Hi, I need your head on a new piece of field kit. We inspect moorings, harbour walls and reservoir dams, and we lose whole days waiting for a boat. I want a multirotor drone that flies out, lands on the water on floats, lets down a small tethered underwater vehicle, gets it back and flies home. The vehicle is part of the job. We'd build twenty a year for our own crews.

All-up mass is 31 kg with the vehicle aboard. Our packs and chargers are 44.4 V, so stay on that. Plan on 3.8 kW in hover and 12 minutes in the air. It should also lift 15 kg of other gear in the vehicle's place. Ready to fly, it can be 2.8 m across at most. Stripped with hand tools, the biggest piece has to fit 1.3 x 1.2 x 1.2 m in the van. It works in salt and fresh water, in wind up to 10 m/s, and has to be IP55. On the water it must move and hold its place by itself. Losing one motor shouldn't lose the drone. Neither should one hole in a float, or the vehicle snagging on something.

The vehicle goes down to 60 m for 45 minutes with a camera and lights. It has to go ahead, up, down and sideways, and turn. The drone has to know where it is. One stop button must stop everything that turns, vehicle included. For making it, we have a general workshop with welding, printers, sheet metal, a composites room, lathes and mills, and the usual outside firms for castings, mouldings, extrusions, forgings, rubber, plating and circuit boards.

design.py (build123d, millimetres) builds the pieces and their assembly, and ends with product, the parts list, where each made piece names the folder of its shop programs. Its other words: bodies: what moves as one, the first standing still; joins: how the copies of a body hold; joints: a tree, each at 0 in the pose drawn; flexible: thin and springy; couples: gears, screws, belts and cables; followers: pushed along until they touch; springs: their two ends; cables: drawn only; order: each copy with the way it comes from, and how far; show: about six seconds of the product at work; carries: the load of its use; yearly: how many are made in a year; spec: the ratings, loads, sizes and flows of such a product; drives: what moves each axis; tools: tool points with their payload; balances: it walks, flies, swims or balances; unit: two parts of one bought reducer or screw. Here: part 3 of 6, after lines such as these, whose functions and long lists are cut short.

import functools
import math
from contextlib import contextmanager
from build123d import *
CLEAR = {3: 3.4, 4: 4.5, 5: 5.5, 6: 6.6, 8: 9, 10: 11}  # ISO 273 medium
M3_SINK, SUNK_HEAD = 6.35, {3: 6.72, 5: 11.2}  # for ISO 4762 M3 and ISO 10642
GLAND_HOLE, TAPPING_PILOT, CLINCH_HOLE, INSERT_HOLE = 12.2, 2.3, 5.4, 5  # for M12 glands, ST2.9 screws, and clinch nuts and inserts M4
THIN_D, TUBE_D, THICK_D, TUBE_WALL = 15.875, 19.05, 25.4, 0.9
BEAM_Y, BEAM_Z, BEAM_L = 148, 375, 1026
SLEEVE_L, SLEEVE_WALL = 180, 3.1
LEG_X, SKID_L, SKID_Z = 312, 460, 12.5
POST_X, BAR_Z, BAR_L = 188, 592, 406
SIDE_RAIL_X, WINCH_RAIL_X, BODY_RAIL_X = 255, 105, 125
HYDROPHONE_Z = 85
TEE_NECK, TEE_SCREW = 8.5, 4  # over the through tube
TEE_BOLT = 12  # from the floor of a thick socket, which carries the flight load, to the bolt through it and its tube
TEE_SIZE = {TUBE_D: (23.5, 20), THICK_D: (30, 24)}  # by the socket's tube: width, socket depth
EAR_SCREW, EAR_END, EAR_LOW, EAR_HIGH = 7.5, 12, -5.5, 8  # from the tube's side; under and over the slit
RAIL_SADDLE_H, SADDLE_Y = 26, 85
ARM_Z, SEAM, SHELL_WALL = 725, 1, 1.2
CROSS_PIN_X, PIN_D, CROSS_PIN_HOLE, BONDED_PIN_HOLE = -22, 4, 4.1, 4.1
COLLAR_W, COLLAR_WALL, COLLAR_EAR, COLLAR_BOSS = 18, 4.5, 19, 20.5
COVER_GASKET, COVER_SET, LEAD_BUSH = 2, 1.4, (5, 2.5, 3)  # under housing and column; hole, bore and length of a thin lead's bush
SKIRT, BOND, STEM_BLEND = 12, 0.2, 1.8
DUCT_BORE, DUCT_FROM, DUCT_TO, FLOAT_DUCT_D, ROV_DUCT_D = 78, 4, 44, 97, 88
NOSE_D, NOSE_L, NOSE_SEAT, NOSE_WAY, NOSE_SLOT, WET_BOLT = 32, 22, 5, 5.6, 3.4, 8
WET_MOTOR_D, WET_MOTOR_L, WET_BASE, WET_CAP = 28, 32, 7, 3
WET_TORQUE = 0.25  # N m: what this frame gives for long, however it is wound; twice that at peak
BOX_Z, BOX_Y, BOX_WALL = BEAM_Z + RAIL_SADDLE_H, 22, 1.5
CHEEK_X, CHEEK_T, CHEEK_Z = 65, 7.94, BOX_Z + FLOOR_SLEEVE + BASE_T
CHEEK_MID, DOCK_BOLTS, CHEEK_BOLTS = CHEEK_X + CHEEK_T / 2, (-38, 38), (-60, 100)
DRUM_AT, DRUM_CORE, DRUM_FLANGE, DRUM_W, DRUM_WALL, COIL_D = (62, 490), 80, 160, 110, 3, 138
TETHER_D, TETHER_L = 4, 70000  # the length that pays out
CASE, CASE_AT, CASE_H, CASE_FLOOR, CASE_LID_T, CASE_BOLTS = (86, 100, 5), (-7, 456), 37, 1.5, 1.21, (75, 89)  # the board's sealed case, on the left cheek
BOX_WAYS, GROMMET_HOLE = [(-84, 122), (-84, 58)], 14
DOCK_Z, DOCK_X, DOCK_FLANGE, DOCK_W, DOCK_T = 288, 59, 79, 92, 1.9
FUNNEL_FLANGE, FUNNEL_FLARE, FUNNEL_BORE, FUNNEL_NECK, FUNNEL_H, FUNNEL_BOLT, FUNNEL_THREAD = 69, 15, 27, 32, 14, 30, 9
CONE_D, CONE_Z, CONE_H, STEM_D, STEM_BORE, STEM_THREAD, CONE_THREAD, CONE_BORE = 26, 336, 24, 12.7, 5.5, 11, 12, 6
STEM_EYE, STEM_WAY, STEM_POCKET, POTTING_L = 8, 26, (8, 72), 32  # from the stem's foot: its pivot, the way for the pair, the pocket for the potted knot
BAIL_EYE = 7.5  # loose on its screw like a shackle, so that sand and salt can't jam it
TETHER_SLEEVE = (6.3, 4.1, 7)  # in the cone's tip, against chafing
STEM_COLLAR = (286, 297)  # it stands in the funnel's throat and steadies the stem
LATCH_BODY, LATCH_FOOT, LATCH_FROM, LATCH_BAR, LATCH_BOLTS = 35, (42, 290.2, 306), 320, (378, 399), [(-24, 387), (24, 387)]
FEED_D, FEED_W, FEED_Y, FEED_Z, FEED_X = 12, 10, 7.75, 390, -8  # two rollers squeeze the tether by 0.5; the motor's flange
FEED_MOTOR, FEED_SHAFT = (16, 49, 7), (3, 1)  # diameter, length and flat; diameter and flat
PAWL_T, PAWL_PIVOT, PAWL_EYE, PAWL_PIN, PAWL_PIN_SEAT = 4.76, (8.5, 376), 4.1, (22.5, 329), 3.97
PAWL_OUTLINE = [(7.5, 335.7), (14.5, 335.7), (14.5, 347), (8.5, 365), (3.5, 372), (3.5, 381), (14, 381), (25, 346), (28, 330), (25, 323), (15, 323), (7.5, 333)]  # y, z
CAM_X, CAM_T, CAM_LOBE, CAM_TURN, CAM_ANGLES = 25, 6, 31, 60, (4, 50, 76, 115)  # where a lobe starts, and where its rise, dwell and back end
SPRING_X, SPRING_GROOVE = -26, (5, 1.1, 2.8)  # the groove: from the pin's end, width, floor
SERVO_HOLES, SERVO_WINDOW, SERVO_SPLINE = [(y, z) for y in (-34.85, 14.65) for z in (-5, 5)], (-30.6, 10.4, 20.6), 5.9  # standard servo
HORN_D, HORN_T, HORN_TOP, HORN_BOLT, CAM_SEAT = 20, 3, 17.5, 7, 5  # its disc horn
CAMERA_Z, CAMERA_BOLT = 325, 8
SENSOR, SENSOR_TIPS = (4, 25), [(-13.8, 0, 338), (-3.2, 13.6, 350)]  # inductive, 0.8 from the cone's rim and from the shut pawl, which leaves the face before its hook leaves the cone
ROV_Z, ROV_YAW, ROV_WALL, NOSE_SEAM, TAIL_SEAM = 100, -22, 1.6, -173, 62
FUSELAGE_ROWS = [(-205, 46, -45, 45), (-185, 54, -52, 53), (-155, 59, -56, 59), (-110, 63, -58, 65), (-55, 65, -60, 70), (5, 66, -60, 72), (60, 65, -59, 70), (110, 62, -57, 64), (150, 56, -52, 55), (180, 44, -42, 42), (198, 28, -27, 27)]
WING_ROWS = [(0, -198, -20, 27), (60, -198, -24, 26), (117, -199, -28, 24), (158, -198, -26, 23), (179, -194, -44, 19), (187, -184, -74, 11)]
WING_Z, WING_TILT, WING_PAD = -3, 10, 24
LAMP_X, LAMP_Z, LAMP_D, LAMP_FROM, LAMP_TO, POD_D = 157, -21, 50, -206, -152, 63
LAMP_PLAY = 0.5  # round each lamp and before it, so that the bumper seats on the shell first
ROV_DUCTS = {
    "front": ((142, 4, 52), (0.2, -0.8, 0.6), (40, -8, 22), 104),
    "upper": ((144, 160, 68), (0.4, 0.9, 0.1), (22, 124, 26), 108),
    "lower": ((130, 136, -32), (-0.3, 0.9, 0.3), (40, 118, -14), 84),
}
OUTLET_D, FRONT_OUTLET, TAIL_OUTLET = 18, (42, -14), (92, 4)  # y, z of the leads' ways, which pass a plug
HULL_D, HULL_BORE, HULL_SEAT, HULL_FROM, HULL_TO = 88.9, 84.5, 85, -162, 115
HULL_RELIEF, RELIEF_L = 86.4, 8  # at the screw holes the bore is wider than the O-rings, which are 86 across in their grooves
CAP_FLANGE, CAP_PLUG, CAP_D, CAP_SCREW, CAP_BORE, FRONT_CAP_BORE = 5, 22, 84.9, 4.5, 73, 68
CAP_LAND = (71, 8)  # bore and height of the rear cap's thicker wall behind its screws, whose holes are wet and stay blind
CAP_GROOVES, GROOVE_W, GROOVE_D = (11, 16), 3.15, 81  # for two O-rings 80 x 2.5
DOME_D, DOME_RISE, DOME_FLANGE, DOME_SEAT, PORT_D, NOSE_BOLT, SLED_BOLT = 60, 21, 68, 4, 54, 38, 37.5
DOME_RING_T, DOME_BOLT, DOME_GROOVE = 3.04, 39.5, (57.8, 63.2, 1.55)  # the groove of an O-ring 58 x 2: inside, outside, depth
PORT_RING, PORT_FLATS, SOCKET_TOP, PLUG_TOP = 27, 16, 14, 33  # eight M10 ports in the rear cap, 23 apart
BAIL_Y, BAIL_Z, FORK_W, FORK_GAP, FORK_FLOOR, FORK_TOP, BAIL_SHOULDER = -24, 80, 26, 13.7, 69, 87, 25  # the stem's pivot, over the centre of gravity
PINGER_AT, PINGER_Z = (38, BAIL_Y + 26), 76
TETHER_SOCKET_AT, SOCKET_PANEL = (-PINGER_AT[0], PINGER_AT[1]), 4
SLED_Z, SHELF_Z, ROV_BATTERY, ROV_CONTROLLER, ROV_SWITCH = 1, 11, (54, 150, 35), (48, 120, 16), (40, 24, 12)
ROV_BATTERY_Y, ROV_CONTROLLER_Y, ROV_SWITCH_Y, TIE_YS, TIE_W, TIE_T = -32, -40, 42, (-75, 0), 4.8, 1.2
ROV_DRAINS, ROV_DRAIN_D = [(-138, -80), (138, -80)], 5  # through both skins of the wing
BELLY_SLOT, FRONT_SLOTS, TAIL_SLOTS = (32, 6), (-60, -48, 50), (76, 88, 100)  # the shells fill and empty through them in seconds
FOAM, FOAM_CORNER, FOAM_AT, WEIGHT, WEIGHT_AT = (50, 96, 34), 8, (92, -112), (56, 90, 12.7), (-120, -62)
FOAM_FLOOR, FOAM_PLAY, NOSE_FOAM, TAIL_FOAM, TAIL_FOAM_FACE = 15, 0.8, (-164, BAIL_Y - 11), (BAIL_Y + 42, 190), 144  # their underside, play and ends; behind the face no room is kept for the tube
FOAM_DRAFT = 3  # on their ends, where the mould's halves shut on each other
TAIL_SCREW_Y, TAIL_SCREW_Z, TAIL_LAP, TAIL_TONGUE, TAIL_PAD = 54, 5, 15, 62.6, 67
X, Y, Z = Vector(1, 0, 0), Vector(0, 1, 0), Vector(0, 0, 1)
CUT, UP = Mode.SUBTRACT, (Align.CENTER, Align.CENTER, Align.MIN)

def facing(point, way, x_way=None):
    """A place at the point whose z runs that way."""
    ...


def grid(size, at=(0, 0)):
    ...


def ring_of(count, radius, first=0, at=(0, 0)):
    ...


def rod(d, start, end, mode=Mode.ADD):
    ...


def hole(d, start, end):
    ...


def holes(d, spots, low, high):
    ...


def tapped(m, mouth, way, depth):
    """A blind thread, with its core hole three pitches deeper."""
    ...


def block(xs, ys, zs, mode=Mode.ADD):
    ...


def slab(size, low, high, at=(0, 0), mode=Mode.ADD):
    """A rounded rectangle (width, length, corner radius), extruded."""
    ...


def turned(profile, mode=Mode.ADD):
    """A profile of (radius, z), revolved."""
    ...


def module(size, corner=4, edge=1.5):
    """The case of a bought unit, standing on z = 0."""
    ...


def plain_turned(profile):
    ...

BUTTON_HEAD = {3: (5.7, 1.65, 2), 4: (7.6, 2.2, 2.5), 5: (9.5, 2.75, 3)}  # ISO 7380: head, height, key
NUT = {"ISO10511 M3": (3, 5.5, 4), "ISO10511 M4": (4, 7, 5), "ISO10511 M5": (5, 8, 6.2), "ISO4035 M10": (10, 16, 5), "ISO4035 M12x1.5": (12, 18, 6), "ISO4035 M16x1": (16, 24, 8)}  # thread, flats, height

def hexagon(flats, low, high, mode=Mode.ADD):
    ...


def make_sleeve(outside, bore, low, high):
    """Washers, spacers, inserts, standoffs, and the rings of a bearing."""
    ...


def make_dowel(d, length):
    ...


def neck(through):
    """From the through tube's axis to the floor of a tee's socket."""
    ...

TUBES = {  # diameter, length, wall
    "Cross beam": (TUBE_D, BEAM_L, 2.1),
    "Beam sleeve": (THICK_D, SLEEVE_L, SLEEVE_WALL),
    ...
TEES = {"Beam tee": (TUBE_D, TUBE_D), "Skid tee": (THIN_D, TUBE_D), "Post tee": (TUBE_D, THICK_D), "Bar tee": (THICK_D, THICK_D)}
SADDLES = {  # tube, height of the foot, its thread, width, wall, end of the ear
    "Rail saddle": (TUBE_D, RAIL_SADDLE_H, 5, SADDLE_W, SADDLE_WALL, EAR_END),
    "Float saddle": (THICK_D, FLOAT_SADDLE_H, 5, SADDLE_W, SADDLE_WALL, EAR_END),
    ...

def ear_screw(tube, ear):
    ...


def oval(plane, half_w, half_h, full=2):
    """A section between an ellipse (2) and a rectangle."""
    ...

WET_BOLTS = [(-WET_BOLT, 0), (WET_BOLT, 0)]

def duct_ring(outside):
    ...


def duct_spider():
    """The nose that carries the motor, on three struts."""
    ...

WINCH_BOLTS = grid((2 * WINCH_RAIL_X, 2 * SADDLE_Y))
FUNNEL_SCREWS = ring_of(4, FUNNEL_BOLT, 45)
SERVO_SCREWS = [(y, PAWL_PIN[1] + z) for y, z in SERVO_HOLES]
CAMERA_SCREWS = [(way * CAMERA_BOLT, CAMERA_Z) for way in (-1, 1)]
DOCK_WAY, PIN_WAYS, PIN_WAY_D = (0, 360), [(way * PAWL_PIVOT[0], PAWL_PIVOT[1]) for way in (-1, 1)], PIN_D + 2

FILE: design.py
def make_dock_bracket():
    """A top hat bent from one strip."""
    mid, floor, top = DOCK_X - DOCK_T / 2, DOCK_Z + DOCK_T / 2, BOX_Z - DOCK_T / 2
    with BuildPart() as bracket:
        with BuildSketch(Plane.XZ):
            with BuildLine():
                FilletPolyline((-DOCK_FLANGE, top), (-mid, top), (-mid, floor), (mid, floor), (mid, top), (DOCK_FLANGE, top), radius=1.5 * DOCK_T)
                offset(amount=DOCK_T / 2, side=Side.BOTH)
            make_face()
            Rectangle(2 * DOCK_FLANGE, 3 * BOX_Z, mode=Mode.INTERSECT)
        extrude(amount=DOCK_W / 2, both=True)
        holes(CLEAR[4], [(way * CHEEK_MID, y) for way in (-1, 1) for y in DOCK_BOLTS], BOX_Z - DOCK_T, BOX_Z)
        holes(FUNNEL_NECK + 0.3, [(0, 0)], DOCK_Z, DOCK_Z + DOCK_T)
        holes(CLEAR[3], FUNNEL_SCREWS, DOCK_Z, DOCK_Z + DOCK_T)
        for y, z in LATCH_BOLTS:
            hole(CLEAR[4], (-DOCK_X, y, z), (DOCK_X, y, z))
        for y, z in SERVO_SCREWS:
            hole(CLEAR[4], (0, y, z), (DOCK_X, y, z))
        for y, z in CAMERA_SCREWS:
            hole(CLEAR[3], (-DOCK_X, y, z), (0, y, z))
        for y, z in PIN_WAYS:
            hole(PIN_WAY_D, (-DOCK_X, y, z), (0, y, z))
        hole(GROMMET_HOLE, (-DOCK_X, *DOCK_WAY), (0, *DOCK_WAY))
        block((0, DOCK_X), SERVO_WINDOW[:2], (PAWL_PIN[1] - SERVO_WINDOW[2] / 2, PAWL_PIN[1] + SERVO_WINDOW[2] / 2), CUT)
    return bracket.part


FUNNEL_OUTSIDE = [(FUNNEL_NECK / 2 - 0.5, FUNNEL_H), (FUNNEL_NECK / 2, FUNNEL_H - 1), (FUNNEL_NECK / 2, 0), (FUNNEL_FLANGE / 2, 0), (FUNNEL_FLANGE / 2, -FUNNEL_FLARE)]


def make_funnel():
    """The fairlead: it hangs under the bracket, and the tether runs on its bell mouth at any lead up to level."""
    throat, mouth = FUNNEL_BORE / 2, FUNNEL_BORE / 2 + FUNNEL_FLARE
    with BuildPart() as funnel:
        with BuildSketch(Plane.XZ):
            with BuildLine():
                Polyline((throat, 0), (throat, FUNNEL_H), *FUNNEL_OUTSIDE, (mouth, -FUNNEL_FLARE))
                RadiusArc((mouth, -FUNNEL_FLARE), (throat, 0), FUNNEL_FLARE)
            make_face()
        revolve()
        for x, y in FUNNEL_SCREWS:
            tapped(3, (x, y, 0), -Z, FUNNEL_THREAD)
    return funnel.part


def feed_motor_body(play=0):
    """Behind its flange at z = 0, with a flat toward x."""
    d, length, flat = FEED_MOTOR
    with BuildPart() as body:
        rod(d + 2 * play, (0, 0, -length - play), (0, 0, 0))
        block((flat + play, d), (-d, d), (-2 * length, 0), CUT)
    return body.part


FEED_PLACES = {"feed": facing((0, FEED_Y, FEED_Z), X, Z), "idler": facing((0, -FEED_Y, FEED_Z), X, Z)}
FEED_FLANGE = FEED_PLACES["feed"] * Pos(0, 0, FEED_X)


def make_latch_block():
    """Its foot fits over the funnel's neck and its bar joins the bracket's walls, so the three make a closed frame against the ROV's side loads."""
    half, inner, (ring, foot, top), (low, high) = LATCH_BODY / 2, DOCK_X - DOCK_T - 0.05, LATCH_FOOT, LATCH_BAR
    throat, neck, step = FUNNEL_BORE / 2, FUNNEL_NECK / 2 + 0.15, DOCK_Z + FUNNEL_H + 0.3
    with BuildPart() as latch:
        rod(ring, (0, 0, foot), (0, 0, top))
        slab((LATCH_BODY, LATCH_BODY, 6), top, high)
        block((-inner, inner), (-half, half), LATCH_BAR)
        for way in (-1, 1):
            block((way * (inner - 11), way * inner), [y + math.copysign(5.5, y) for y, _ in LATCH_BOLTS], (LATCH_BOLTS[0][1] - 5.5, LATCH_BOLTS[0][1] + 5.5))
        rod(8.5, (-half - 8, *SENSOR_TIPS[0][1:]), (-half, *SENSOR_TIPS[0][1:]))
        turned([(0, foot), (neck + 0.6, foot), (neck, foot + 0.6), (neck, step), (throat + 0.6, step), (throat, step + 2), (throat, CONE_Z + 5), (6.5, CONE_Z + CONE_H + 1), (4, CONE_Z + CONE_H + 1), (4, high), (0, high)], CUT)
        block((-PAWL_T / 2 - 0.3, PAWL_T / 2 + 0.3), (-half, half), (LATCH_FROM, PAWL_PIVOT[1] + 8), CUT)
        block((-FEED_W / 2 - 0.5, FEED_W / 2 + 0.5), (3 - half, half - 3), (FEED_Z - FEED_D / 2 - 1, high), CUT)
        block((half + 2, inner - 5), (3 - half, half - 3), (low, high - 3), CUT)
        block((5 - inner, -half - 2), (3 - half, -3), (low, high - 3), CUT)
        add(FEED_FLANGE * feed_motor_body(0.15), mode=CUT)
        hole(FEED_SHAFT[0] + 2, (FEED_X, FEED_Y, FEED_Z), (0, FEED_Y, FEED_Z))
        block((-inner, 12 - inner), (FEED_Y - 2, FEED_Y + 2), (low, FEED_Z), CUT)  # for the motor's lead
        hole(BONDED_PIN_HOLE, (-FEED_W, -FEED_Y, FEED_Z), (FEED_W, -FEED_Y, FEED_Z))
        hole(PIN_WAY_D, (FEED_W, -FEED_Y, FEED_Z), (inner, -FEED_Y, FEED_Z))
        for way in (-1, 1):
            hole(BONDED_PIN_HOLE, (-half, way * PAWL_PIVOT[0], PAWL_PIVOT[1]), (half, way * PAWL_PIVOT[0], PAWL_PIVOT[1]))
            hole(PIN_WAY_D, (-inner, way * PAWL_PIVOT[0], PAWL_PIVOT[1]), (-half, way * PAWL_PIVOT[0], PAWL_PIVOT[1]))
            for y, z in LATCH_BOLTS:
                hole(INSERT_HOLE, (way * inner, y, z), (way * (inner - 9), y, z))
        for x, y, z in SENSOR_TIPS:
            hole(SENSOR[0] + 0.2, (x - SENSOR[1], y, z), (x + 1, y, z))
    return latch.part


def make_feed_motor():
    with BuildPart() as motor:
        add(feed_motor_body())
        hole(FEED_SHAFT[0] + 0.1, (0, 0, -6.1), (0, 0, 0))
    return motor.part


def make_feed_shaft():
    d, flat = FEED_SHAFT
    with BuildPart() as shaft:
        rod(d, (0, 0, -6), (0, 0, FEED_W / 2 - FEED_X))
        block((flat, d), (-d, d), (2, FEED_W - FEED_X), CUT)
    return shaft.part


def make_feed_roller():
    with BuildPart() as roller:
        Cylinder(FEED_D / 2, FEED_W)
        add(Pos(0, 0, FEED_X) * make_feed_shaft(), mode=CUT)
    return roller.part


def make_pawl():
    """Drawn in xy as it hangs in the product's yz. The cone bears under the pivot, so its load doesn't open the hook."""
    with BuildPart() as pawl:
        with BuildSketch() as outline:
            Polygon(*PAWL_OUTLINE, align=None)
            fillet(outline.vertices().filter_by(lambda v: v.X > 10 and v.Y != PAWL_OUTLINE[0][1] or v.Y > 350), 3)
        extrude(amount=PAWL_T / 2, both=True)
        holes(PAWL_EYE, [PAWL_PIVOT], -PAWL_T, PAWL_T)
        holes(PAWL_PIN_SEAT, [PAWL_PIN], -PAWL_T, PAWL_T)
    return pawl.part


PAWL_PIN_L, HORN_X, HORN_BOLTS = 63, DOCK_X - HORN_TOP, [(-HORN_BOLT, 0), (HORN_BOLT, 0)]


def make_pawl_pin():
    at, wide, floor = SPRING_GROOVE
    with BuildPart() as pin:
        add(make_dowel(PIN_D, PAWL_PIN_L))
        add(make_sleeve(PIN_D + 1, floor, at - wide / 2, at + wide / 2), mode=CUT)
    return pin.part

def make_latch_cam():
    """Along z. Two lobes spread the pawls' pins; each ends in a dwell, as the pins rise while they swing."""
    base, (start, rise, dwell, back) = PAWL_PIN[0] - PIN_D / 2, CAM_ANGLES
    at = lambda r, angle: Vector(r, 0).rotate(Axis.Z, -angle)
    with BuildSketch() as lobe:
        with BuildLine():
            ThreePointArc(at(base, start), at((base + CAM_LOBE) / 2, (start + rise) / 2), at(CAM_LOBE, rise))
            ThreePointArc(at(CAM_LOBE, rise), at(CAM_LOBE, (rise + dwell) / 2), at(CAM_LOBE, dwell))
            Polyline(at(CAM_LOBE, dwell), at(base, back), (0, 0), at(base, start))
        make_face()
    with BuildPart() as cam:
        with BuildSketch(Plane.XY.offset(CAM_X)):
            Circle(base)
            with PolarLocations(0, 2):
                add(lobe.sketch)
        extrude(amount=CAM_T)
        rod(HORN_D + 4, (0, 0, CAM_X), (0, 0, HORN_X))
        holes(CLEAR[3], HORN_BOLTS, CAM_X, HORN_X)
        holes(M3_SINK, HORN_BOLTS, CAM_X, HORN_X - CAM_SEAT)
    return cam.part


def make_servo():
    """The ears' tops lie on z = 0, and the output points to +z."""
    mid = (SERVO_WINDOW[0] + SERVO_WINDOW[1]) / 2
    with BuildPart() as servo:
        slab((40.4, 20, 1), -26.7, 10, (mid, 0))
        slab((54.5, 20, 1.6), -2.5, 0, (mid, 0))
        rod(13, (0, 0, 10), (0, 0, 11.6))
        holes(4.4, SERVO_HOLES, -2.5, 0)
        holes(SERVO_SPLINE + 0.1, [(0, 0)], 6, 11.6)
    return servo.part


def make_servo_output():
    """The spline, with the horn that is sold on it."""
    with BuildPart() as output:
        turned([(0, 6.1), (SERVO_SPLINE / 2, 6.1), (SERVO_SPLINE / 2, 12), (4.5, 12), (4.5, HORN_TOP - HORN_T), (HORN_D / 2, HORN_TOP - HORN_T), (HORN_D / 2, HORN_TOP), (0, HORN_TOP)])
        holes(3, HORN_BOLTS, HORN_TOP - HORN_T, HORN_TOP)
    return output.part


LATCH_SPRING = (0.6, 6, 2 * PAWL_PIN[0] - PIN_D)  # wire, outside, fitted length; it is drawn between the pins, and its loops really go round them, in their grooves
LATCH_SPRING_FREE, LATCH_SPRING_COILS = 33, 38


def make_latch_spring():
    wire, outside, length = LATCH_SPRING
    return make_sleeve(outside, outside - 2 * wire, 0, length)


def make_dock_camera():
    with BuildPart() as camera:
        add(module((26, 26, 24)))
        rod(16, (0, -13, 12), (0, -21, 12))
        holes(3, [(-CAMERA_BOLT, 0), (CAMERA_BOLT, 0)], 0, 7)
    return camera.part


# ---- ROV ------------------------------------------------------------------------------------------------------------


@functools.cache
def fuselage_form(wall=0):
    ends = {FUSELAGE_ROWS[0][0]: wall, FUSELAGE_ROWS[-1][0]: -wall}
    return Solid.make_loft([oval(Plane((0, y + ends.get(y, 0), (low + high) / 2), X, -Y), w - wall * (1 + 0.8 * (y in ends)), (high - low) / 2 - wall * (1 + 0.8 * (y in ends)), 2.5) for y, w, low, high in FUSELAGE_ROWS])


WING = Pos(0, FOAM_AT[1], WING_Z) * Rot(WING_TILT, 0, 0)  # the wing's own plane


@functools.cache
def wing_form(wall=0):
    rows = [(-x, *rest) for x, *rest in WING_ROWS[:0:-1]] + WING_ROWS
    tip = WING_ROWS[-1][0]
    wires = [oval(Plane((x * (1 - wall / tip), (front + back) / 2 - FOAM_AT[1], 0), Y, X), (back - front) / 2 - wall, half - wall, 2.8) for x, front, back, half in rows]
    return Solid.make_loft([WING * wire for wire in wires])


def rov_thruster(name, side):
    """Where a thruster's motor stands."""
    middle, way = (Vector(side * x, y, z) for x, y, z in ROV_DUCTS[name][:2])
    return facing(middle - way.normalized() * (DUCT_FROM + DUCT_TO) / 2, way, way.cross(Z))


def rov_ducts(names):
    """Each duct on a fin from the fuselage."""
    for name in names:
        for side in (-1, 1):
            middle, way, root = (Vector(side * x, y, z) for x, y, z in ROV_DUCTS[name][:3])
            out = (root - middle).project_to_plane(Plane((0, 0, 0), z_dir=way)).normalized()
            add(Solid.make_loft([oval(Plane(p, Y, X), w, h) for p, w, h in ((root, ROV_DUCTS[name][3] / 2, 5.5), (middle + out * (DUCT_BORE / 2 - 6), 21, 3.5))]))
            with Locations(rov_thruster(name, side)):
                Cylinder(DUCT_BORE / 2 + 1, DUCT_TO + 30, align=UP, mode=CUT)
                add(duct_ring(ROV_DUCT_D))
                add(duct_spider())


def rov_openings(outlet, slots):
    for side in (-1, 1):
        hole(OUTLET_D, (side * 45, *outlet), (side * 68, *outlet))
    with BuildSketch(Plane.XY.offset(-45)) as belly:
        with Locations(*[(0, y) for y in slots]):
            SlotOverall(*BELLY_SLOT)
    extrude(belly.sketch, -20, mode=CUT)


def keep(front, back):
    block((-300, 300), (front, back), (-200, 200), Mode.INTERSECT)


def lamp_pods(mode=Mode.ADD):
    for side in (-1, 1):
        with Locations(facing((side * LAMP_X, 0, LAMP_Z), Y)):
            add(plain_turned([(0, LAMP_FROM - 3), (POD_D / 2 - 3, LAMP_FROM - 3), (POD_D / 2, LAMP_FROM + 1), (POD_D / 2, LAMP_TO - 6), (POD_D / 2 - 6, LAMP_TO + 3), (0, LAMP_TO + 3)]), mode=mode)


@functools.cache
def rov_front_skin():
    """Fuselage and wing as one body, with the lamp pods; only the wing is hollowed here."""
    with BuildPart() as skin:
        add(fuselage_form())
        add(wing_form())
        add(wing_form(ROV_WALL), mode=CUT)
        lamp_pods()
        for side in (-1, 1):
            hole(LAMP_D + LAMP_PLAY, (side * LAMP_X, LAMP_FROM - LAMP_PLAY, LAMP_Z), (side * LAMP_X, LAMP_TO, LAMP_Z))
            hole(LAMP_D - 6, (side * LAMP_X, LAMP_FROM - 5, LAMP_Z), (side * LAMP_X, LAMP_FROM, LAMP_Z))
            hole(12, (side * LAMP_X, LAMP_TO, LAMP_Z), (side * LAMP_X, LAMP_TO + 5, LAMP_Z))
        keep(-300, TAIL_SEAM)
    return skin.part


NOSE_SCREWS = ring_of(4, NOSE_BOLT, 45)
CAP_FACE = HULL_FROM - CAP_FLANGE - DOME_RING_T
WEIGHT_SCREWS = [WEIGHT_AT[0] + way * 30 for way in (-1, 1)]
TAIL_SCREWS = [(side, TAIL_SCREW_Z) for side in (-1, 1)]
FORK_WAY = (FORK_W / 2 + 0.5, BAIL_Y - COLLAR_W / 2 - 1)  # half width and front end of the slot along which the front shell passes the fork


def make_rov_bumper():
    with BuildPart() as bumper:
        add(rov_front_skin())
        keep(-300, NOSE_SEAM)
        add(fuselage_form(ROV_WALL), mode=CUT)
        for x, z in NOSE_SCREWS:
            rod(10, (x, FUSELAGE_ROWS[0][0] + 1, z), (x, NOSE_SEAM, z))
            hole(CLEAR[3], (x, NOSE_SEAM - 4, z), (x, NOSE_SEAM, z))
            hole(6.4, (x, -220, z), (x, NOSE_SEAM - 4, z))
        hole(DOME_D + 2, (0, -220, 0), (0, NOSE_SEAM, 0))
    return bumper.part


def make_rov_front_shell():
    with BuildPart() as shell:
        add(rov_front_skin())
        keep(NOSE_SEAM, TAIL_SEAM)
        rov_ducts(["front"])
        rod(46, (*PINGER_AT, 45), (*PINGER_AT, PINGER_Z))
        rod(22, (*TETHER_SOCKET_AT, 45), (*TETHER_SOCKET_AT, PINGER_Z))
        slab((WEIGHT[0] + 4, WEIGHT[1] + 4, 6), WEIGHT_AT[1], -46, (0, WEIGHT_AT[0]))
        for side, z in TAIL_SCREWS:
            rod(11, (side * 55, TAIL_SCREW_Y, z), (side * TAIL_PAD, TAIL_SCREW_Y, z))
        add(fuselage_form(ROV_WALL), mode=CUT)
        for side, z in TAIL_SCREWS:  # pads for the tail's tongues
            rod(9, (side * (TAIL_TONGUE + 0.05), TAIL_SCREW_Y, z), (side * (TAIL_PAD - 1), TAIL_SCREW_Y, z))
        with Locations(WING):  # pads between which the wings' foam is bonded
            pads = grid((2 * FOAM_AT[0], FOAM[1] / 2))
            with Locations(*[(*pad, z) for pad in pads for z in (FOAM[2] / 2 + 0.1, -WING_PAD)]):
                Cylinder(6, WING_PAD - FOAM[2] / 2 - 0.1, align=UP)
        with BuildSketch(Plane.XZ.offset(-NOSE_SEAM)):  # the bulkhead on the front cap
            Circle(HULL_D / 2 + 2)
            Rectangle(30, 107)
            Circle(DOME_D / 2 + 1, mode=CUT)
        extrude(amount=NOSE_SEAM - CAP_FACE)
        for x, z in NOSE_SCREWS:
            hole(CLEAR[3], (x, NOSE_SEAM, z), (x, CAP_FACE, z))
        for y in WEIGHT_SCREWS:
            rod(8, (0, y, WEIGHT_AT[1]), (0, y, -52))
            holes(TAPPING_PILOT, [(0, y)], WEIGHT_AT[1], -52)
        for side, z in TAIL_SCREWS:
            hole(CLEAR[3], (side * 55, TAIL_SCREW_Y, z), (side * TAIL_PAD, TAIL_SCREW_Y, z))
        block((-FORK_WAY[0], FORK_WAY[0]), (FORK_WAY[1], TAIL_SEAM), (60, 80), CUT)
        holes(10.2, [PINGER_AT, TETHER_SOCKET_AT], 45, PINGER_Z)
        with BuildSketch(Plane.XY.offset(PINGER_Z - SOCKET_PANEL)), Locations(TETHER_SOCKET_AT):  # it keeps the socket's nut from turning
            RegularPolygon(NUT["ISO4035 M10"][1] / 2 + 0.2, 6, major_radius=False)
        extrude(amount=-28, mode=CUT)
        holes(ROV_DRAIN_D, ROV_DRAINS, -40, 35)
        rov_openings(FRONT_OUTLET, FRONT_SLOTS)
    return shell.part


def make_rov_tail_shell():
    with BuildPart() as shell:
        block((-300, 300), (TAIL_SEAM, 300), (-200, 200))
        block((0.3 - FORK_WAY[0], FORK_WAY[0] - 0.3), (BAIL_Y + COLLAR_W / 2 + 1, TAIL_SEAM), (60, 80))  # a strip that covers the slot behind the fork
        add(fuselage_form(), mode=Mode.INTERSECT)
        rov_ducts(["upper", "lower"])
        add(fuselage_form(ROV_WALL), mode=CUT)
        for side, z in TAIL_SCREWS:  # tongues that reach into the front shell
            block((side * 52, side * TAIL_TONGUE), (TAIL_SEAM - TAIL_LAP, TAIL_SEAM + 14), (z - 5, z + 5))
            block((side * 52, side * 63.8), (TAIL_SEAM + 0.5, TAIL_SEAM + 14), (z - 5, z + 5))
            hole(TAPPING_PILOT, (side * 52, TAIL_SCREW_Y, z), (side * 63, TAIL_SCREW_Y, z))
        rov_openings(TAIL_OUTLET, TAIL_SLOTS)
        for z in (-12, 0, 12):  # flooding slots, under the foam
            block((-14, 14), (190, 200), (z - 2.5, z + 2.5), CUT)
    return shell.part


CAP_SCREW_WAYS, CAP_THREADS, CAP_FLOOR, FRONT_CAP_FLOOR = [Y.rotate(Axis.Z, 120 * k) for k in range(3)], (4.5, 7), 2, 4
HULL_L = HULL_TO - HULL_FROM
HULL_MOUTH = [(HULL_RELIEF / 2 + 0.3, 0), (HULL_RELIEF / 2, 0.8), (HULL_RELIEF / 2, RELIEF_L), (HULL_SEAT / 2, RELIEF_L + 2), (HULL_SEAT / 2, CAP_PLUG + 1), (HULL_BORE / 2, CAP_PLUG + 2)]


def make_pressure_tube():
    r = HULL_D / 2
    end = [*HULL_MOUTH[::-1], (r, 0)]
    with BuildPart() as tube:
        turned([*end, *((x, HULL_L - z) for x, z in end[::-1])])
        for z in (CAP_SCREW, HULL_L - CAP_SCREW):
            for way in CAP_SCREW_WAYS:
                hole(CLEAR[3], Z * z, Z * z + way * r)
    return tube.part


CAP_STEP = HULL_RELIEF - 0.1
CAP_OUTSIDE = [(CAP_D / 2 - 0.7, CAP_PLUG), (CAP_D / 2, CAP_PLUG - 1.5), (CAP_D / 2, RELIEF_L + 0.5), (CAP_STEP / 2, RELIEF_L - 0.5), (CAP_STEP / 2, 0), (HULL_D / 2, 0), (HULL_D / 2, -CAP_FLANGE)]
DOME_Z = DOME_SEAT - CAP_FLANGE
FRONT_CAP_INSIDE = [(FRONT_CAP_BORE / 2, CAP_PLUG), (FRONT_CAP_BORE / 2, FRONT_CAP_FLOOR), (PORT_D / 2, FRONT_CAP_FLOOR), (PORT_D / 2, DOME_Z), (DOME_FLANGE / 2 + 0.2, DOME_Z), (DOME_FLANGE / 2 + 0.2, -CAP_FLANGE)]
REAR_CAP_INSIDE = [(CAP_BORE / 2, CAP_PLUG), (CAP_BORE / 2, CAP_LAND[1] + 1), (CAP_LAND[0] / 2, CAP_LAND[1]), (CAP_LAND[0] / 2, CAP_FLOOR)]
SLED_SCREWS, DOME_SCREWS = [(0, -SLED_BOLT), (0, SLED_BOLT)], ring_of(6, DOME_BOLT)
PORTS = dict(zip(("depth", "right tail", "left front", "lamps", "right front", "left tail", "valve", "tether"), [*ring_of(7, PORT_RING, 90 + 180 / 7), (0, 0)]))  # the ROV's x and z
PORT_HOLES = [(-x, -z) for x, z in PORTS.values()]


def end_cap(inside):
    """The flange lies under z = 0 and the plug, with its O-ring grooves, over it."""
    turned(CAP_OUTSIDE + inside[::-1])
    for z in CAP_GROOVES:
        add(make_sleeve(HULL_D, GROOVE_D, z, z + GROOVE_W), mode=CUT)
    for way in CAP_SCREW_WAYS:
        tapped(3, way * CAP_STEP / 2 + Z * CAP_SCREW, -way, CAP_THREADS[0])


def make_front_cap():
    with BuildPart() as cap:
        end_cap(FRONT_CAP_INSIDE)
        add(make_sleeve(DOME_GROOVE[1], DOME_GROOVE[0], DOME_Z, DOME_Z + DOME_GROOVE[2]), mode=CUT)
        for x, y in NOSE_SCREWS + DOME_SCREWS:
            tapped(3, (x, y, -CAP_FLANGE), Z, CAP_THREADS[1])
        for x, y in SLED_SCREWS:
            tapped(3, (x, y, CAP_PLUG), -Z, CAP_THREADS[1])
    return cap.part


def make_rear_cap():
    with BuildPart() as cap:
        end_cap([*REAR_CAP_INSIDE, (0, CAP_FLOOR), (0, -CAP_FLANGE)])
        holes(10, PORT_HOLES, -CAP_FLANGE, CAP_FLOOR)
    return cap.part


def make_o_ring(bore, cord):
    with BuildPart() as ring:
        Torus((bore + cord) / 2, cord / 2)
    return ring.part


def make_bulkhead_fitting(d, top, bore):
    """Socket, sensor or valve with a stud M10; each is sold with its O-ring, in a groove under the hexagon."""
    with BuildPart() as fitting:
        hexagon(PORT_FLATS, 0, 5)
        rod(10, (0, 0, -10), (0, 0, 0))
        rod(d, (0, 0, 5), (0, 0, top))
        hole(bore, (0, 0, top - 4), (0, 0, top))
    return fitting.part


def make_hull_plug():
    """Its sleeve screws onto the socket."""
    return plain_turned([(0, SOCKET_TOP), (6, SOCKET_TOP), (6, 6), (7.7, 6), (7.7, 22), (5, 25), (4.2, PLUG_TOP), (0, PLUG_TOP)])


def make_dome():
    with BuildPart() as dome:
        Cylinder(DOME_FLANGE / 2, DOME_SEAT, align=UP)
        for r, mode in ((DOME_D / 2, Mode.ADD), (PORT_D / 2, CUT)):
            with BuildSketch(Plane.XZ):
                with BuildLine():
                    RadiusArc((r, DOME_RISE), (0, DOME_RISE + r), -r)
                    Polyline((0, DOME_RISE + r), (0, 0), (r, 0), (r, DOME_RISE))
                make_face()
            revolve(mode=mode)
    return dome.part


def make_dome_ring():
    with BuildPart() as ring:
        add(make_sleeve(HULL_D, DOME_D + 0.8, 0, DOME_RING_T))
        holes(CLEAR[3], NOSE_SCREWS + DOME_SCREWS, 0, DOME_RING_T)
        with Locations(*DOME_SCREWS):
            Cone(SUNK_HEAD[3] / 2, CLEAR[3] / 2, (SUNK_HEAD[3] - CLEAR[3]) / 2, align=UP, mode=CUT)
    return ring.part


SLED_FROM, SLED_TO, SHELF_L, SLED_T = HULL_FROM + CAP_PLUG, HULL_TO - CAP_PLUG - 6, 34, 2.5
SLED_WAY = SLED_TO - 18


def make_rov_sled():
    with BuildPart() as sled:
        for y in (SLED_FROM, SLED_TO - 3):
            rod(HULL_BORE - 0.8, (0, y, 0), (0, y + 3, 0))
            hole(HULL_BORE - 20, (0, y, 0), (0, y + 3, 0))
        block((-38, 38), (SLED_FROM, SLED_TO), (SLED_Z, SLED_Z + SLED_T))
        block((-17, 17), (SLED_FROM, SLED_FROM + SHELF_L), (SLED_Z, SHELF_Z + SLED_T))  # a hood that holds the camera on the dome's axis
        block((-14.4, 14.4), (SLED_FROM, SLED_FROM + SHELF_L), (SLED_Z, SHELF_Z), CUT)
        for x, z in SLED_SCREWS:
            hole(CLEAR[3], (x, SLED_FROM, z), (x, SLED_FROM + 3, z))
        holes(20, [(0, SLED_WAY)], SLED_Z, SLED_Z + SLED_T)
        with Locations(*[(side * (ROV_BATTERY[0] + TIE_T) / 2, y, SLED_Z) for side in (-1, 1) for y in TIE_YS]):
            Box(TIE_T + 1, TIE_W + 1, SLED_T, align=UP, mode=CUT)
    return sled.part


def make_cable_tie():
    """Drawn shut round battery, sled and controller, in the plane of their section."""
    wide, low, narrow, high = ROV_BATTERY[0] / 2, SLED_Z - ROV_BATTERY[2], ROV_CONTROLLER[0] / 2, SLED_Z + SLED_T + ROV_CONTROLLER[2]
    half = [(wide - 6, low), (wide, low + 6), (wide, SLED_Z + 3.5), (narrow, high - 1.5), (narrow - 1.5, high)]
    with BuildPart() as tie:
        with BuildSketch(Plane.XZ):
            bundle = Polygon(*half, *((-x, z) for x, z in half[::-1]), align=None)
            offset(amount=TIE_T)
            add(bundle, mode=CUT)
        extrude(amount=TIE_W / 2, both=True)
        block((-4, 4), (-3.9, 3.9), (high, high + 5.5))
    return tie.part


def make_rov_camera():
    with BuildPart() as camera:
        block((-14, 14), (-14, 22), (-24, 0))
        rod(20, (0, -14, -11), (0, -44, -11))
    return camera.part


def make_rov_lamp():
    return plain_turned([(0, 0), (LAMP_D / 2, 0), (LAMP_D / 2, LAMP_TO - LAMP_FROM), (LAMP_D / 2 - 5, LAMP_TO - LAMP_FROM), (8, LAMP_TO - LAMP_FROM - 10), (0, LAMP_TO - LAMP_FROM - 10)])


def make_pinger():
    with BuildPart() as pinger:
        turned([(0, -10), (5, -10), (5, 0), (21, 0), (21, 20), (19, 21), (19, 24), (21, 25), (21, 44), (0, 44)])
        fillet(pinger.edges().sort_by(Axis.Z)[-1], 8)
    return pinger.part


def make_rov_foam():
    with BuildPart() as foam:
        slab((*FOAM[:2], FOAM_CORNER), 0, FOAM[2])
    return foam.part


def foam_outside(ends):
    """The fuselage's upper part, with draft on both ends; in front of the seam the tail's foam is as small as the front shell's mouth."""
    front, back = ends
    with BuildPart() as outside:
        add(fuselage_form(ROV_WALL + BOND))
        if front < TAIL_SEAM < back:
            keep(TAIL_SEAM + 1, 300)
            _, wide, low, high = min(FUSELAGE_ROWS, key=lambda row: abs(row[0] - TAIL_SEAM))
            less = ROV_WALL + FOAM_PLAY
            add(Solid.make_loft([oval(Plane((0, y, (low + high) / 2), X, -Y), wide - less, (high - low) / 2 - less, 2.5) for y in (front - 1, TAIL_SEAM + 2)]))
        with BuildSketch(Plane.XY.offset(FOAM_FLOOR)):
            with Locations((0, (front + back) / 2)):
                Rectangle(2 * HULL_D, back - front)
        extrude(amount=HULL_D, taper=FOAM_DRAFT, mode=Mode.INTERSECT)
    return outside.part


def foam_room():
    """What the pressure tube, its screws' heads and its fittings take."""
    r = HULL_D / 2 + BUTTON_HEAD[3][1] + 0.3
    with BuildPart() as room:
        with BuildSketch():
            Polygon((0, NOSE_SEAM), (r, NOSE_SEAM), (r, HULL_TO + CAP_FLANGE + 1), (r - 8, TAIL_FOAM_FACE - 1), (0, TAIL_FOAM_FACE), align=None)
        revolve(axis=Axis.Y)
    return room.part


def make_top_foam(ends):
    """It lies between the pressure tube and the shell's back."""
    with BuildPart() as foam:
        add(foam_outside(ends))
        add(foam_room(), mode=CUT)
    return foam.part


def make_trim_weight():
    with BuildPart() as weight:
        slab((*WEIGHT[:2], 6), 0, WEIGHT[2])
        holes(CLEAR[3], [(0, y - WEIGHT_AT[0]) for y in WEIGHT_SCREWS], 0, WEIGHT[2])
    return weight.part


STEM_FOOT = BAIL_Z - STEM_EYE
STEM_L, STEM_RELIEF = CONE_Z - ROV_Z - STEM_FOOT, (3, 8)


def make_dock_stem():
    """The towing bail, with M10 for the cone. The tether's aramid is knotted and potted under the pocket's shoulder, and its slack pair leaves at the side."""
    (relief, neck), (pocket, deep), tip = STEM_RELIEF, STEM_POCKET, STEM_L + STEM_THREAD
    with BuildPart() as stem:
        turned([(STEM_BORE / 2, tip), (4, tip), (5, tip - 1), (5, STEM_L + relief), (neck / 2, STEM_L + relief), (neck / 2, STEM_L), (STEM_D / 2, STEM_L), (STEM_D / 2, 0),
                (pocket / 2, 0), (pocket / 2, deep), (STEM_BORE / 2, deep)])
        hole(BAIL_EYE, (-STEM_D, 0, STEM_EYE), (STEM_D, 0, STEM_EYE))
        hole(LEAD_BUSH[0], (0, 0, STEM_WAY), (0, STEM_D, STEM_WAY))
    return stem.part


def make_stem_collar():
    r, bore, (low, high) = CONE_D / 2, STEM_D / 2 + 0.1, STEM_COLLAR
    return plain_turned([(bore, low), (r - 3, low), (r, low + 3), (r, high - 1), (r - 1, high), (bore, high)])


def make_tether_potting():
    pocket, deep = STEM_POCKET
    return make_sleeve(pocket - 0.05, TETHER_D, deep - POTTING_L, deep)


def make_tether_sleeve():
    outside, bore, length = TETHER_SLEEVE
    return make_sleeve(outside, bore, 1 - length, 1)


CONE_OUTSIDE = [(5.5, CONE_H), (CONE_D / 2, 4), (CONE_D / 2, 0)]


def make_dock_cone():
    with BuildPart() as cone:
        turned([*CONE_OUTSIDE, (CONE_BORE / 2, 0), (CONE_BORE / 2, CONE_H)])
        tapped(10, (0, 0, 0), Z, CONE_THREAD)
    return cone.part


# ---- Where each copy stands, what holds it, and the order of assembly -----------------------------------------------

# Screws in metal threads get a thread locker that is safe on plastics; those through an outer wall, the crush sleeves and the floats' keel screws are set in sealant.
PLACES, BODIES, JOINS, JOINTS, DRIVES, CABLES, ORDER, FASTENERS = {}, {"frame": []}, [], [], [], [], [], {}
STEPS = [ORDER]
SCREW_NAMES = {"ISO4762": "Cap screw", "ISO7380": "Button screw", "ISO10642": "Countersunk screw", "TAPPING": "Tapping screw"}
CAP, BUTTON, SUNK, TAPPING = SCREW_NAMES
SIDES = {"left": -1, "right": 1}


def xyz(vector):
    return [round(v, 4) + 0.0 for v in Vector(vector)]


def spot(place, *point):
    return (place * Pos(*point)).position


def way_of(place, way=Z):
    return spot(place, *way) - place.position


def copy_of(name, place, body):
    PLACES.setdefault(name, []).append(place)
    BODIES.setdefault(body, []).append(copy := f"{name}-{len(PLACES[name])}")
    return copy


def put(name, place, way=None, travel=60, body="frame", **how):
    """One copy, which comes from `way` (its own z if none is given)."""
    return unit([(name, place, body)], way_of(place) if way is None else way, travel, **how)[0]


def unit(parts, way, travel, **how):
    """Copies (name, place, body) that go in together."""
    copies = [copy_of(*part) for part in parts]
    STEPS[-1].append({"put": copies, **(how if "in_place" in how else {"from": xyz(way), "travel": round(travel, 1), **how})})
    return copies


def put_all(name, places, travel=30, body="frame"):
    """Copies that each come along their own z; those that come the same way share a step."""
    ways = {}
    for place in places:
        ways.setdefault(tuple(xyz(way_of(place))), []).append((name, place, body))
    return [copy for way, parts in ways.items() for copy in unit(parts, way, travel)]


def screws(standard, m, length, places, body="frame", travel=6):
    size = f"{'M' * (standard != TAPPING)}{m}x{length}"
    FASTENERS[name := f"{SCREW_NAMES[standard]} {size}"] = (standard, m, length, f"{standard} {size}")
    return put_all(name, places, length + travel, body)


def over(place, spots, z):
    return [place * Pos(x, y, z) for x, y in spots]


def under(place, spots, z):
    return [place * Pos(x, y, z) * Rot(180, 0, 0) for x, y in spots]


def join(how, first, *others):
    JOINS.extend([first, other, how] for other in others)


def inserts(name, piece, places):
    join("press", piece, *put_all(name, places))  # they are melted in, and their knurls hold them


def tape(base, *modules):
    join("glue", base, *modules)  # mounting tape, which peels off for a change


@contextmanager
def group(name, way, travel, **how):
    STEPS.append([])
    yield
    steps = STEPS.pop()
    STEPS[-1] += [{"group": name, "steps": steps}, {"put": ["@" + name], "from": xyz(way), "travel": travel, **how}]


def hinge(name, on, place, **words):
    JOINTS.append({"name": name, "type": "hinge", "on": on, "moves": name, "at": xyz(place.position), "axis": xyz(way_of(place)), **words})


def drive(joint, by, rated, peak, speed, **words):
    DRIVES.append({"joint": joint, "by": list(by), "rated": rated, "peak": peak, "speed": speed, **words})


def across(x, y=0, z=0):
    """A place whose z is the product's x, and whose x and y are its y and z."""
    return facing((x, y, z), X, Y)


WORLD, BODY = Location(), Pos(0, 0, ARM_Z)
BAIL = Rot(0, 0, ROV_YAW)
ROV = BAIL * Pos(0, -BAIL_Y, ROV_Z)
PINCHES, TEE_BOLTS = [], []  # clamp screws that are drawn up, and bolts that go in, once their tubes are in


def tee(name, at, socket_way, head_way, way, travel):
    through, socket = TEES[name]
    place = facing(at, socket_way, head_way.cross(socket_way))
    PINCHES.append((BUTTON, 4, {TUBE_D: 20, THICK_D: 25}[socket], place * facing((0, TEE_SIZE[socket][0] / 2, through / 2 + TEE_SCREW), Y)))
    if socket == THICK_D:
        TEE_BOLTS.append(place * facing((0, 0, neck(through) + TEE_BOLT), Y))
    return put(name, place, way, travel)


def saddle(name, at, foot_way, ear_way, way, travel, body="frame"):
    place = facing(at, foot_way, ear_way.cross(foot_way))
    PINCHES.append((CAP, 4, 12, place * facing((0, ear_screw(SADDLES[name][0], SADDLES[name][5]), EAR_LOW), -Z)))
    return put(name, place, way, travel, body)


def draw_up(body="frame"):
    for size in dict.fromkeys(pinch[:3] for pinch in PINCHES):
        screws(*size, [pinch[3] for pinch in PINCHES if pinch[:3] == size], body)
    PINCHES.clear()


def through_wall(name, place, wall):
    """A gland or plug with its lock nut."""
    put(name, place, travel=30)
    put("Gland nut", place * Pos(0, 0, -wall) * Rot(180, 0, 0), travel=20)


AHEAD = {}  # the way each thruster turns to drive its craft forward


def thruster(name, kind, place, hand, on, speed, forward):
    AHEAD[name] = hand if way_of(place).dot(forward) > 0 else -hand
    motor = unit([(f"{kind} stator", place, on), (f"{kind} rotor", place, name)], way_of(place), 60)
    screws(CAP, 3, 10, under(place, WET_BOLTS, -NOSE_SEAT), on, 110)
    put("Right water propeller" if hand > 0 else "Left water propeller", place, body=name)
    screws(BUTTON, 3, 8, over(place, WET_BOLTS, WET_MOTOR_L + WET_CAP), name)
    hinge(name, on, place)
    drive(name, motor, WET_TORQUE, 2 * WET_TORQUE, speed)


def assemble_underframe():
    """Returns the beams' sleeves and the posts."""
    sleeves, tees, rails, posts = {}, {}, {}, {}
    for end, name in ((-1, "front beam"), (1, "rear beam")):
        with group(name, Y * end, 60):
            beam = put("Cross beam", across(0, end * BEAM_Y, BEAM_Z))
            for side in (-1, 1):
                for kind, x, socket_way in (("Beam tee", WINCH_RAIL_X, -end * Y), ("Post tee", POST_X, Z), ("Beam tee", SIDE_RAIL_X, -end * Y), ("Beam tee", LEG_X, -Z)):
                    tees[side * x, end] = tee(kind, (side * x, end * BEAM_Y, BEAM_Z), socket_way, Y * end if socket_way.Z else Z, X * side, BEAM_L / 2 - x + 30)
                    join("clamp", beam, tees[side * x, end])
                sleeves[side, end] = put("Beam sleeve", across(side * (BEAM_L - SLEEVE_L) / 2, end * BEAM_Y, BEAM_Z), X * side, SLEEVE_L + 10)
                join("glue", beam, sleeves[side, end])
        if end < 0:
            for x in (-SIDE_RAIL_X, -WINCH_RAIL_X, WINCH_RAIL_X, SIDE_RAIL_X):
                rails[x] = put("Lower rail", facing((x, 0, BEAM_Z), Y))
            for x, y in WINCH_BOLTS:
                join("clamp", rails[x], saddle("Rail saddle", (x, y, BEAM_Z), Z, X * math.copysign(1, x), Y, BEAM_Y - y))
    for x, rail in rails.items():
        join("clamp", rail, tees[x, -1], tees[x, 1])
    for name, side in SIDES.items():
        legs = {}
        for end in (-1, 1):
            posts[side, end] = put("Post", Pos(side * POST_X, end * BEAM_Y, BEAM_Z + neck(TUBE_D) + TUBES["Post"][1] / 2))
            legs[end] = put("Leg", Pos(side * LEG_X, end * BEAM_Y, BEAM_Z - neck(TUBE_D) - TUBES["Leg"][1] / 2), -Z)
            join("clamp", posts[side, end], tees[side * POST_X, end])
            join("clamp", legs[end], tees[side * LEG_X, end], saddle("Rail saddle", (side * LEG_X, end * BEAM_Y, HYDROPHONE_Z), -end * Y, -side * X, -Z, HYDROPHONE_Z))
            put("Hydrophone", facing((side * LEG_X, end * (BEAM_Y - RAIL_SADDLE_H), HYDROPHONE_Z), -end * Y), travel=20)
        with group(f"{name} skid", -Z, 60):
            skid = put("Skid", facing((side * LEG_X, 0, SKID_Z), Y))
            for end in (-1, 1):
                join("clamp", tee("Skid tee", (side * LEG_X, end * BEAM_Y, SKID_Z), Z, X * side, Y * end, SKID_L / 2 - BEAM_Y + 30), skid, legs[end])
                join("press", skid, put("Skid foot", facing((side * LEG_X, end * SKID_L / 2, SKID_Z), Y * end)))
    draw_up()
    return sleeves, posts


def assemble_upper_frame(posts):
    tees, rails = {}, {}
    with group("upper frame", Z, 60):
        for end, name in ((-1, "front bar"), (1, "rear bar")):
            with group(name, Y * end, 60):
                bar = put("Top bar", across(0, end * BEAM_Y, BAR_Z))
                for side in (-1, 1):
                    tees[side, end] = tee("Bar tee", (side * BODY_RAIL_X, end * BEAM_Y, BAR_Z), -end * Y, Z, X * side, BAR_L / 2 - BODY_RAIL_X + 30)
                    join("clamp", tee("Bar tee", (side * POST_X, end * BEAM_Y, BAR_Z), -Z, Y * end, X * side, 50), bar, posts[side, end])
                    join("clamp", bar, tees[side, end])
                    join("press", bar, put("Tube plug", facing((side * BAR_L / 2, end * BEAM_Y, BAR_Z), X * side), travel=20))
            if end < 0:
                for side in (-1, 1):
                    rails[side] = put("Upper rail", facing((side * BODY_RAIL_X, 0, BAR_Z), Y, X))
                    for y in (-SADDLE_Y, SADDLE_Y):
                        join("clamp", rails[side], saddle("Body saddle", (side * BODY_RAIL_X, y, BAR_Z), Z, X * side, Y, BEAM_Y - y))
    for side, rail in rails.items():
        join("clamp", rail, tees[side, -1], tees[side, 1])
    draw_up()
    half = TEE_SIZE[THICK_D][0] / 2 - 0.25
    screws(BUTTON, 3, 35, [place * Pos(0, 0, half) for place in TEE_BOLTS])
    put_all("Lock nut M3", [under(place, [(0, 0)], -half)[0] for place in TEE_BOLTS], 7)


OUTER_FACE = CHEEK_X + CHEEK_T
CASE_PLACE = facing((-OUTER_FACE, *CASE_AT), -X, Y)
DRUM = facing((0, *DRUM_AT), X, Z)
TETHER_STEP = math.pi * (DRUM_CORE + COIL_D) / 2 / 360  # mm a degree, on the mean layer
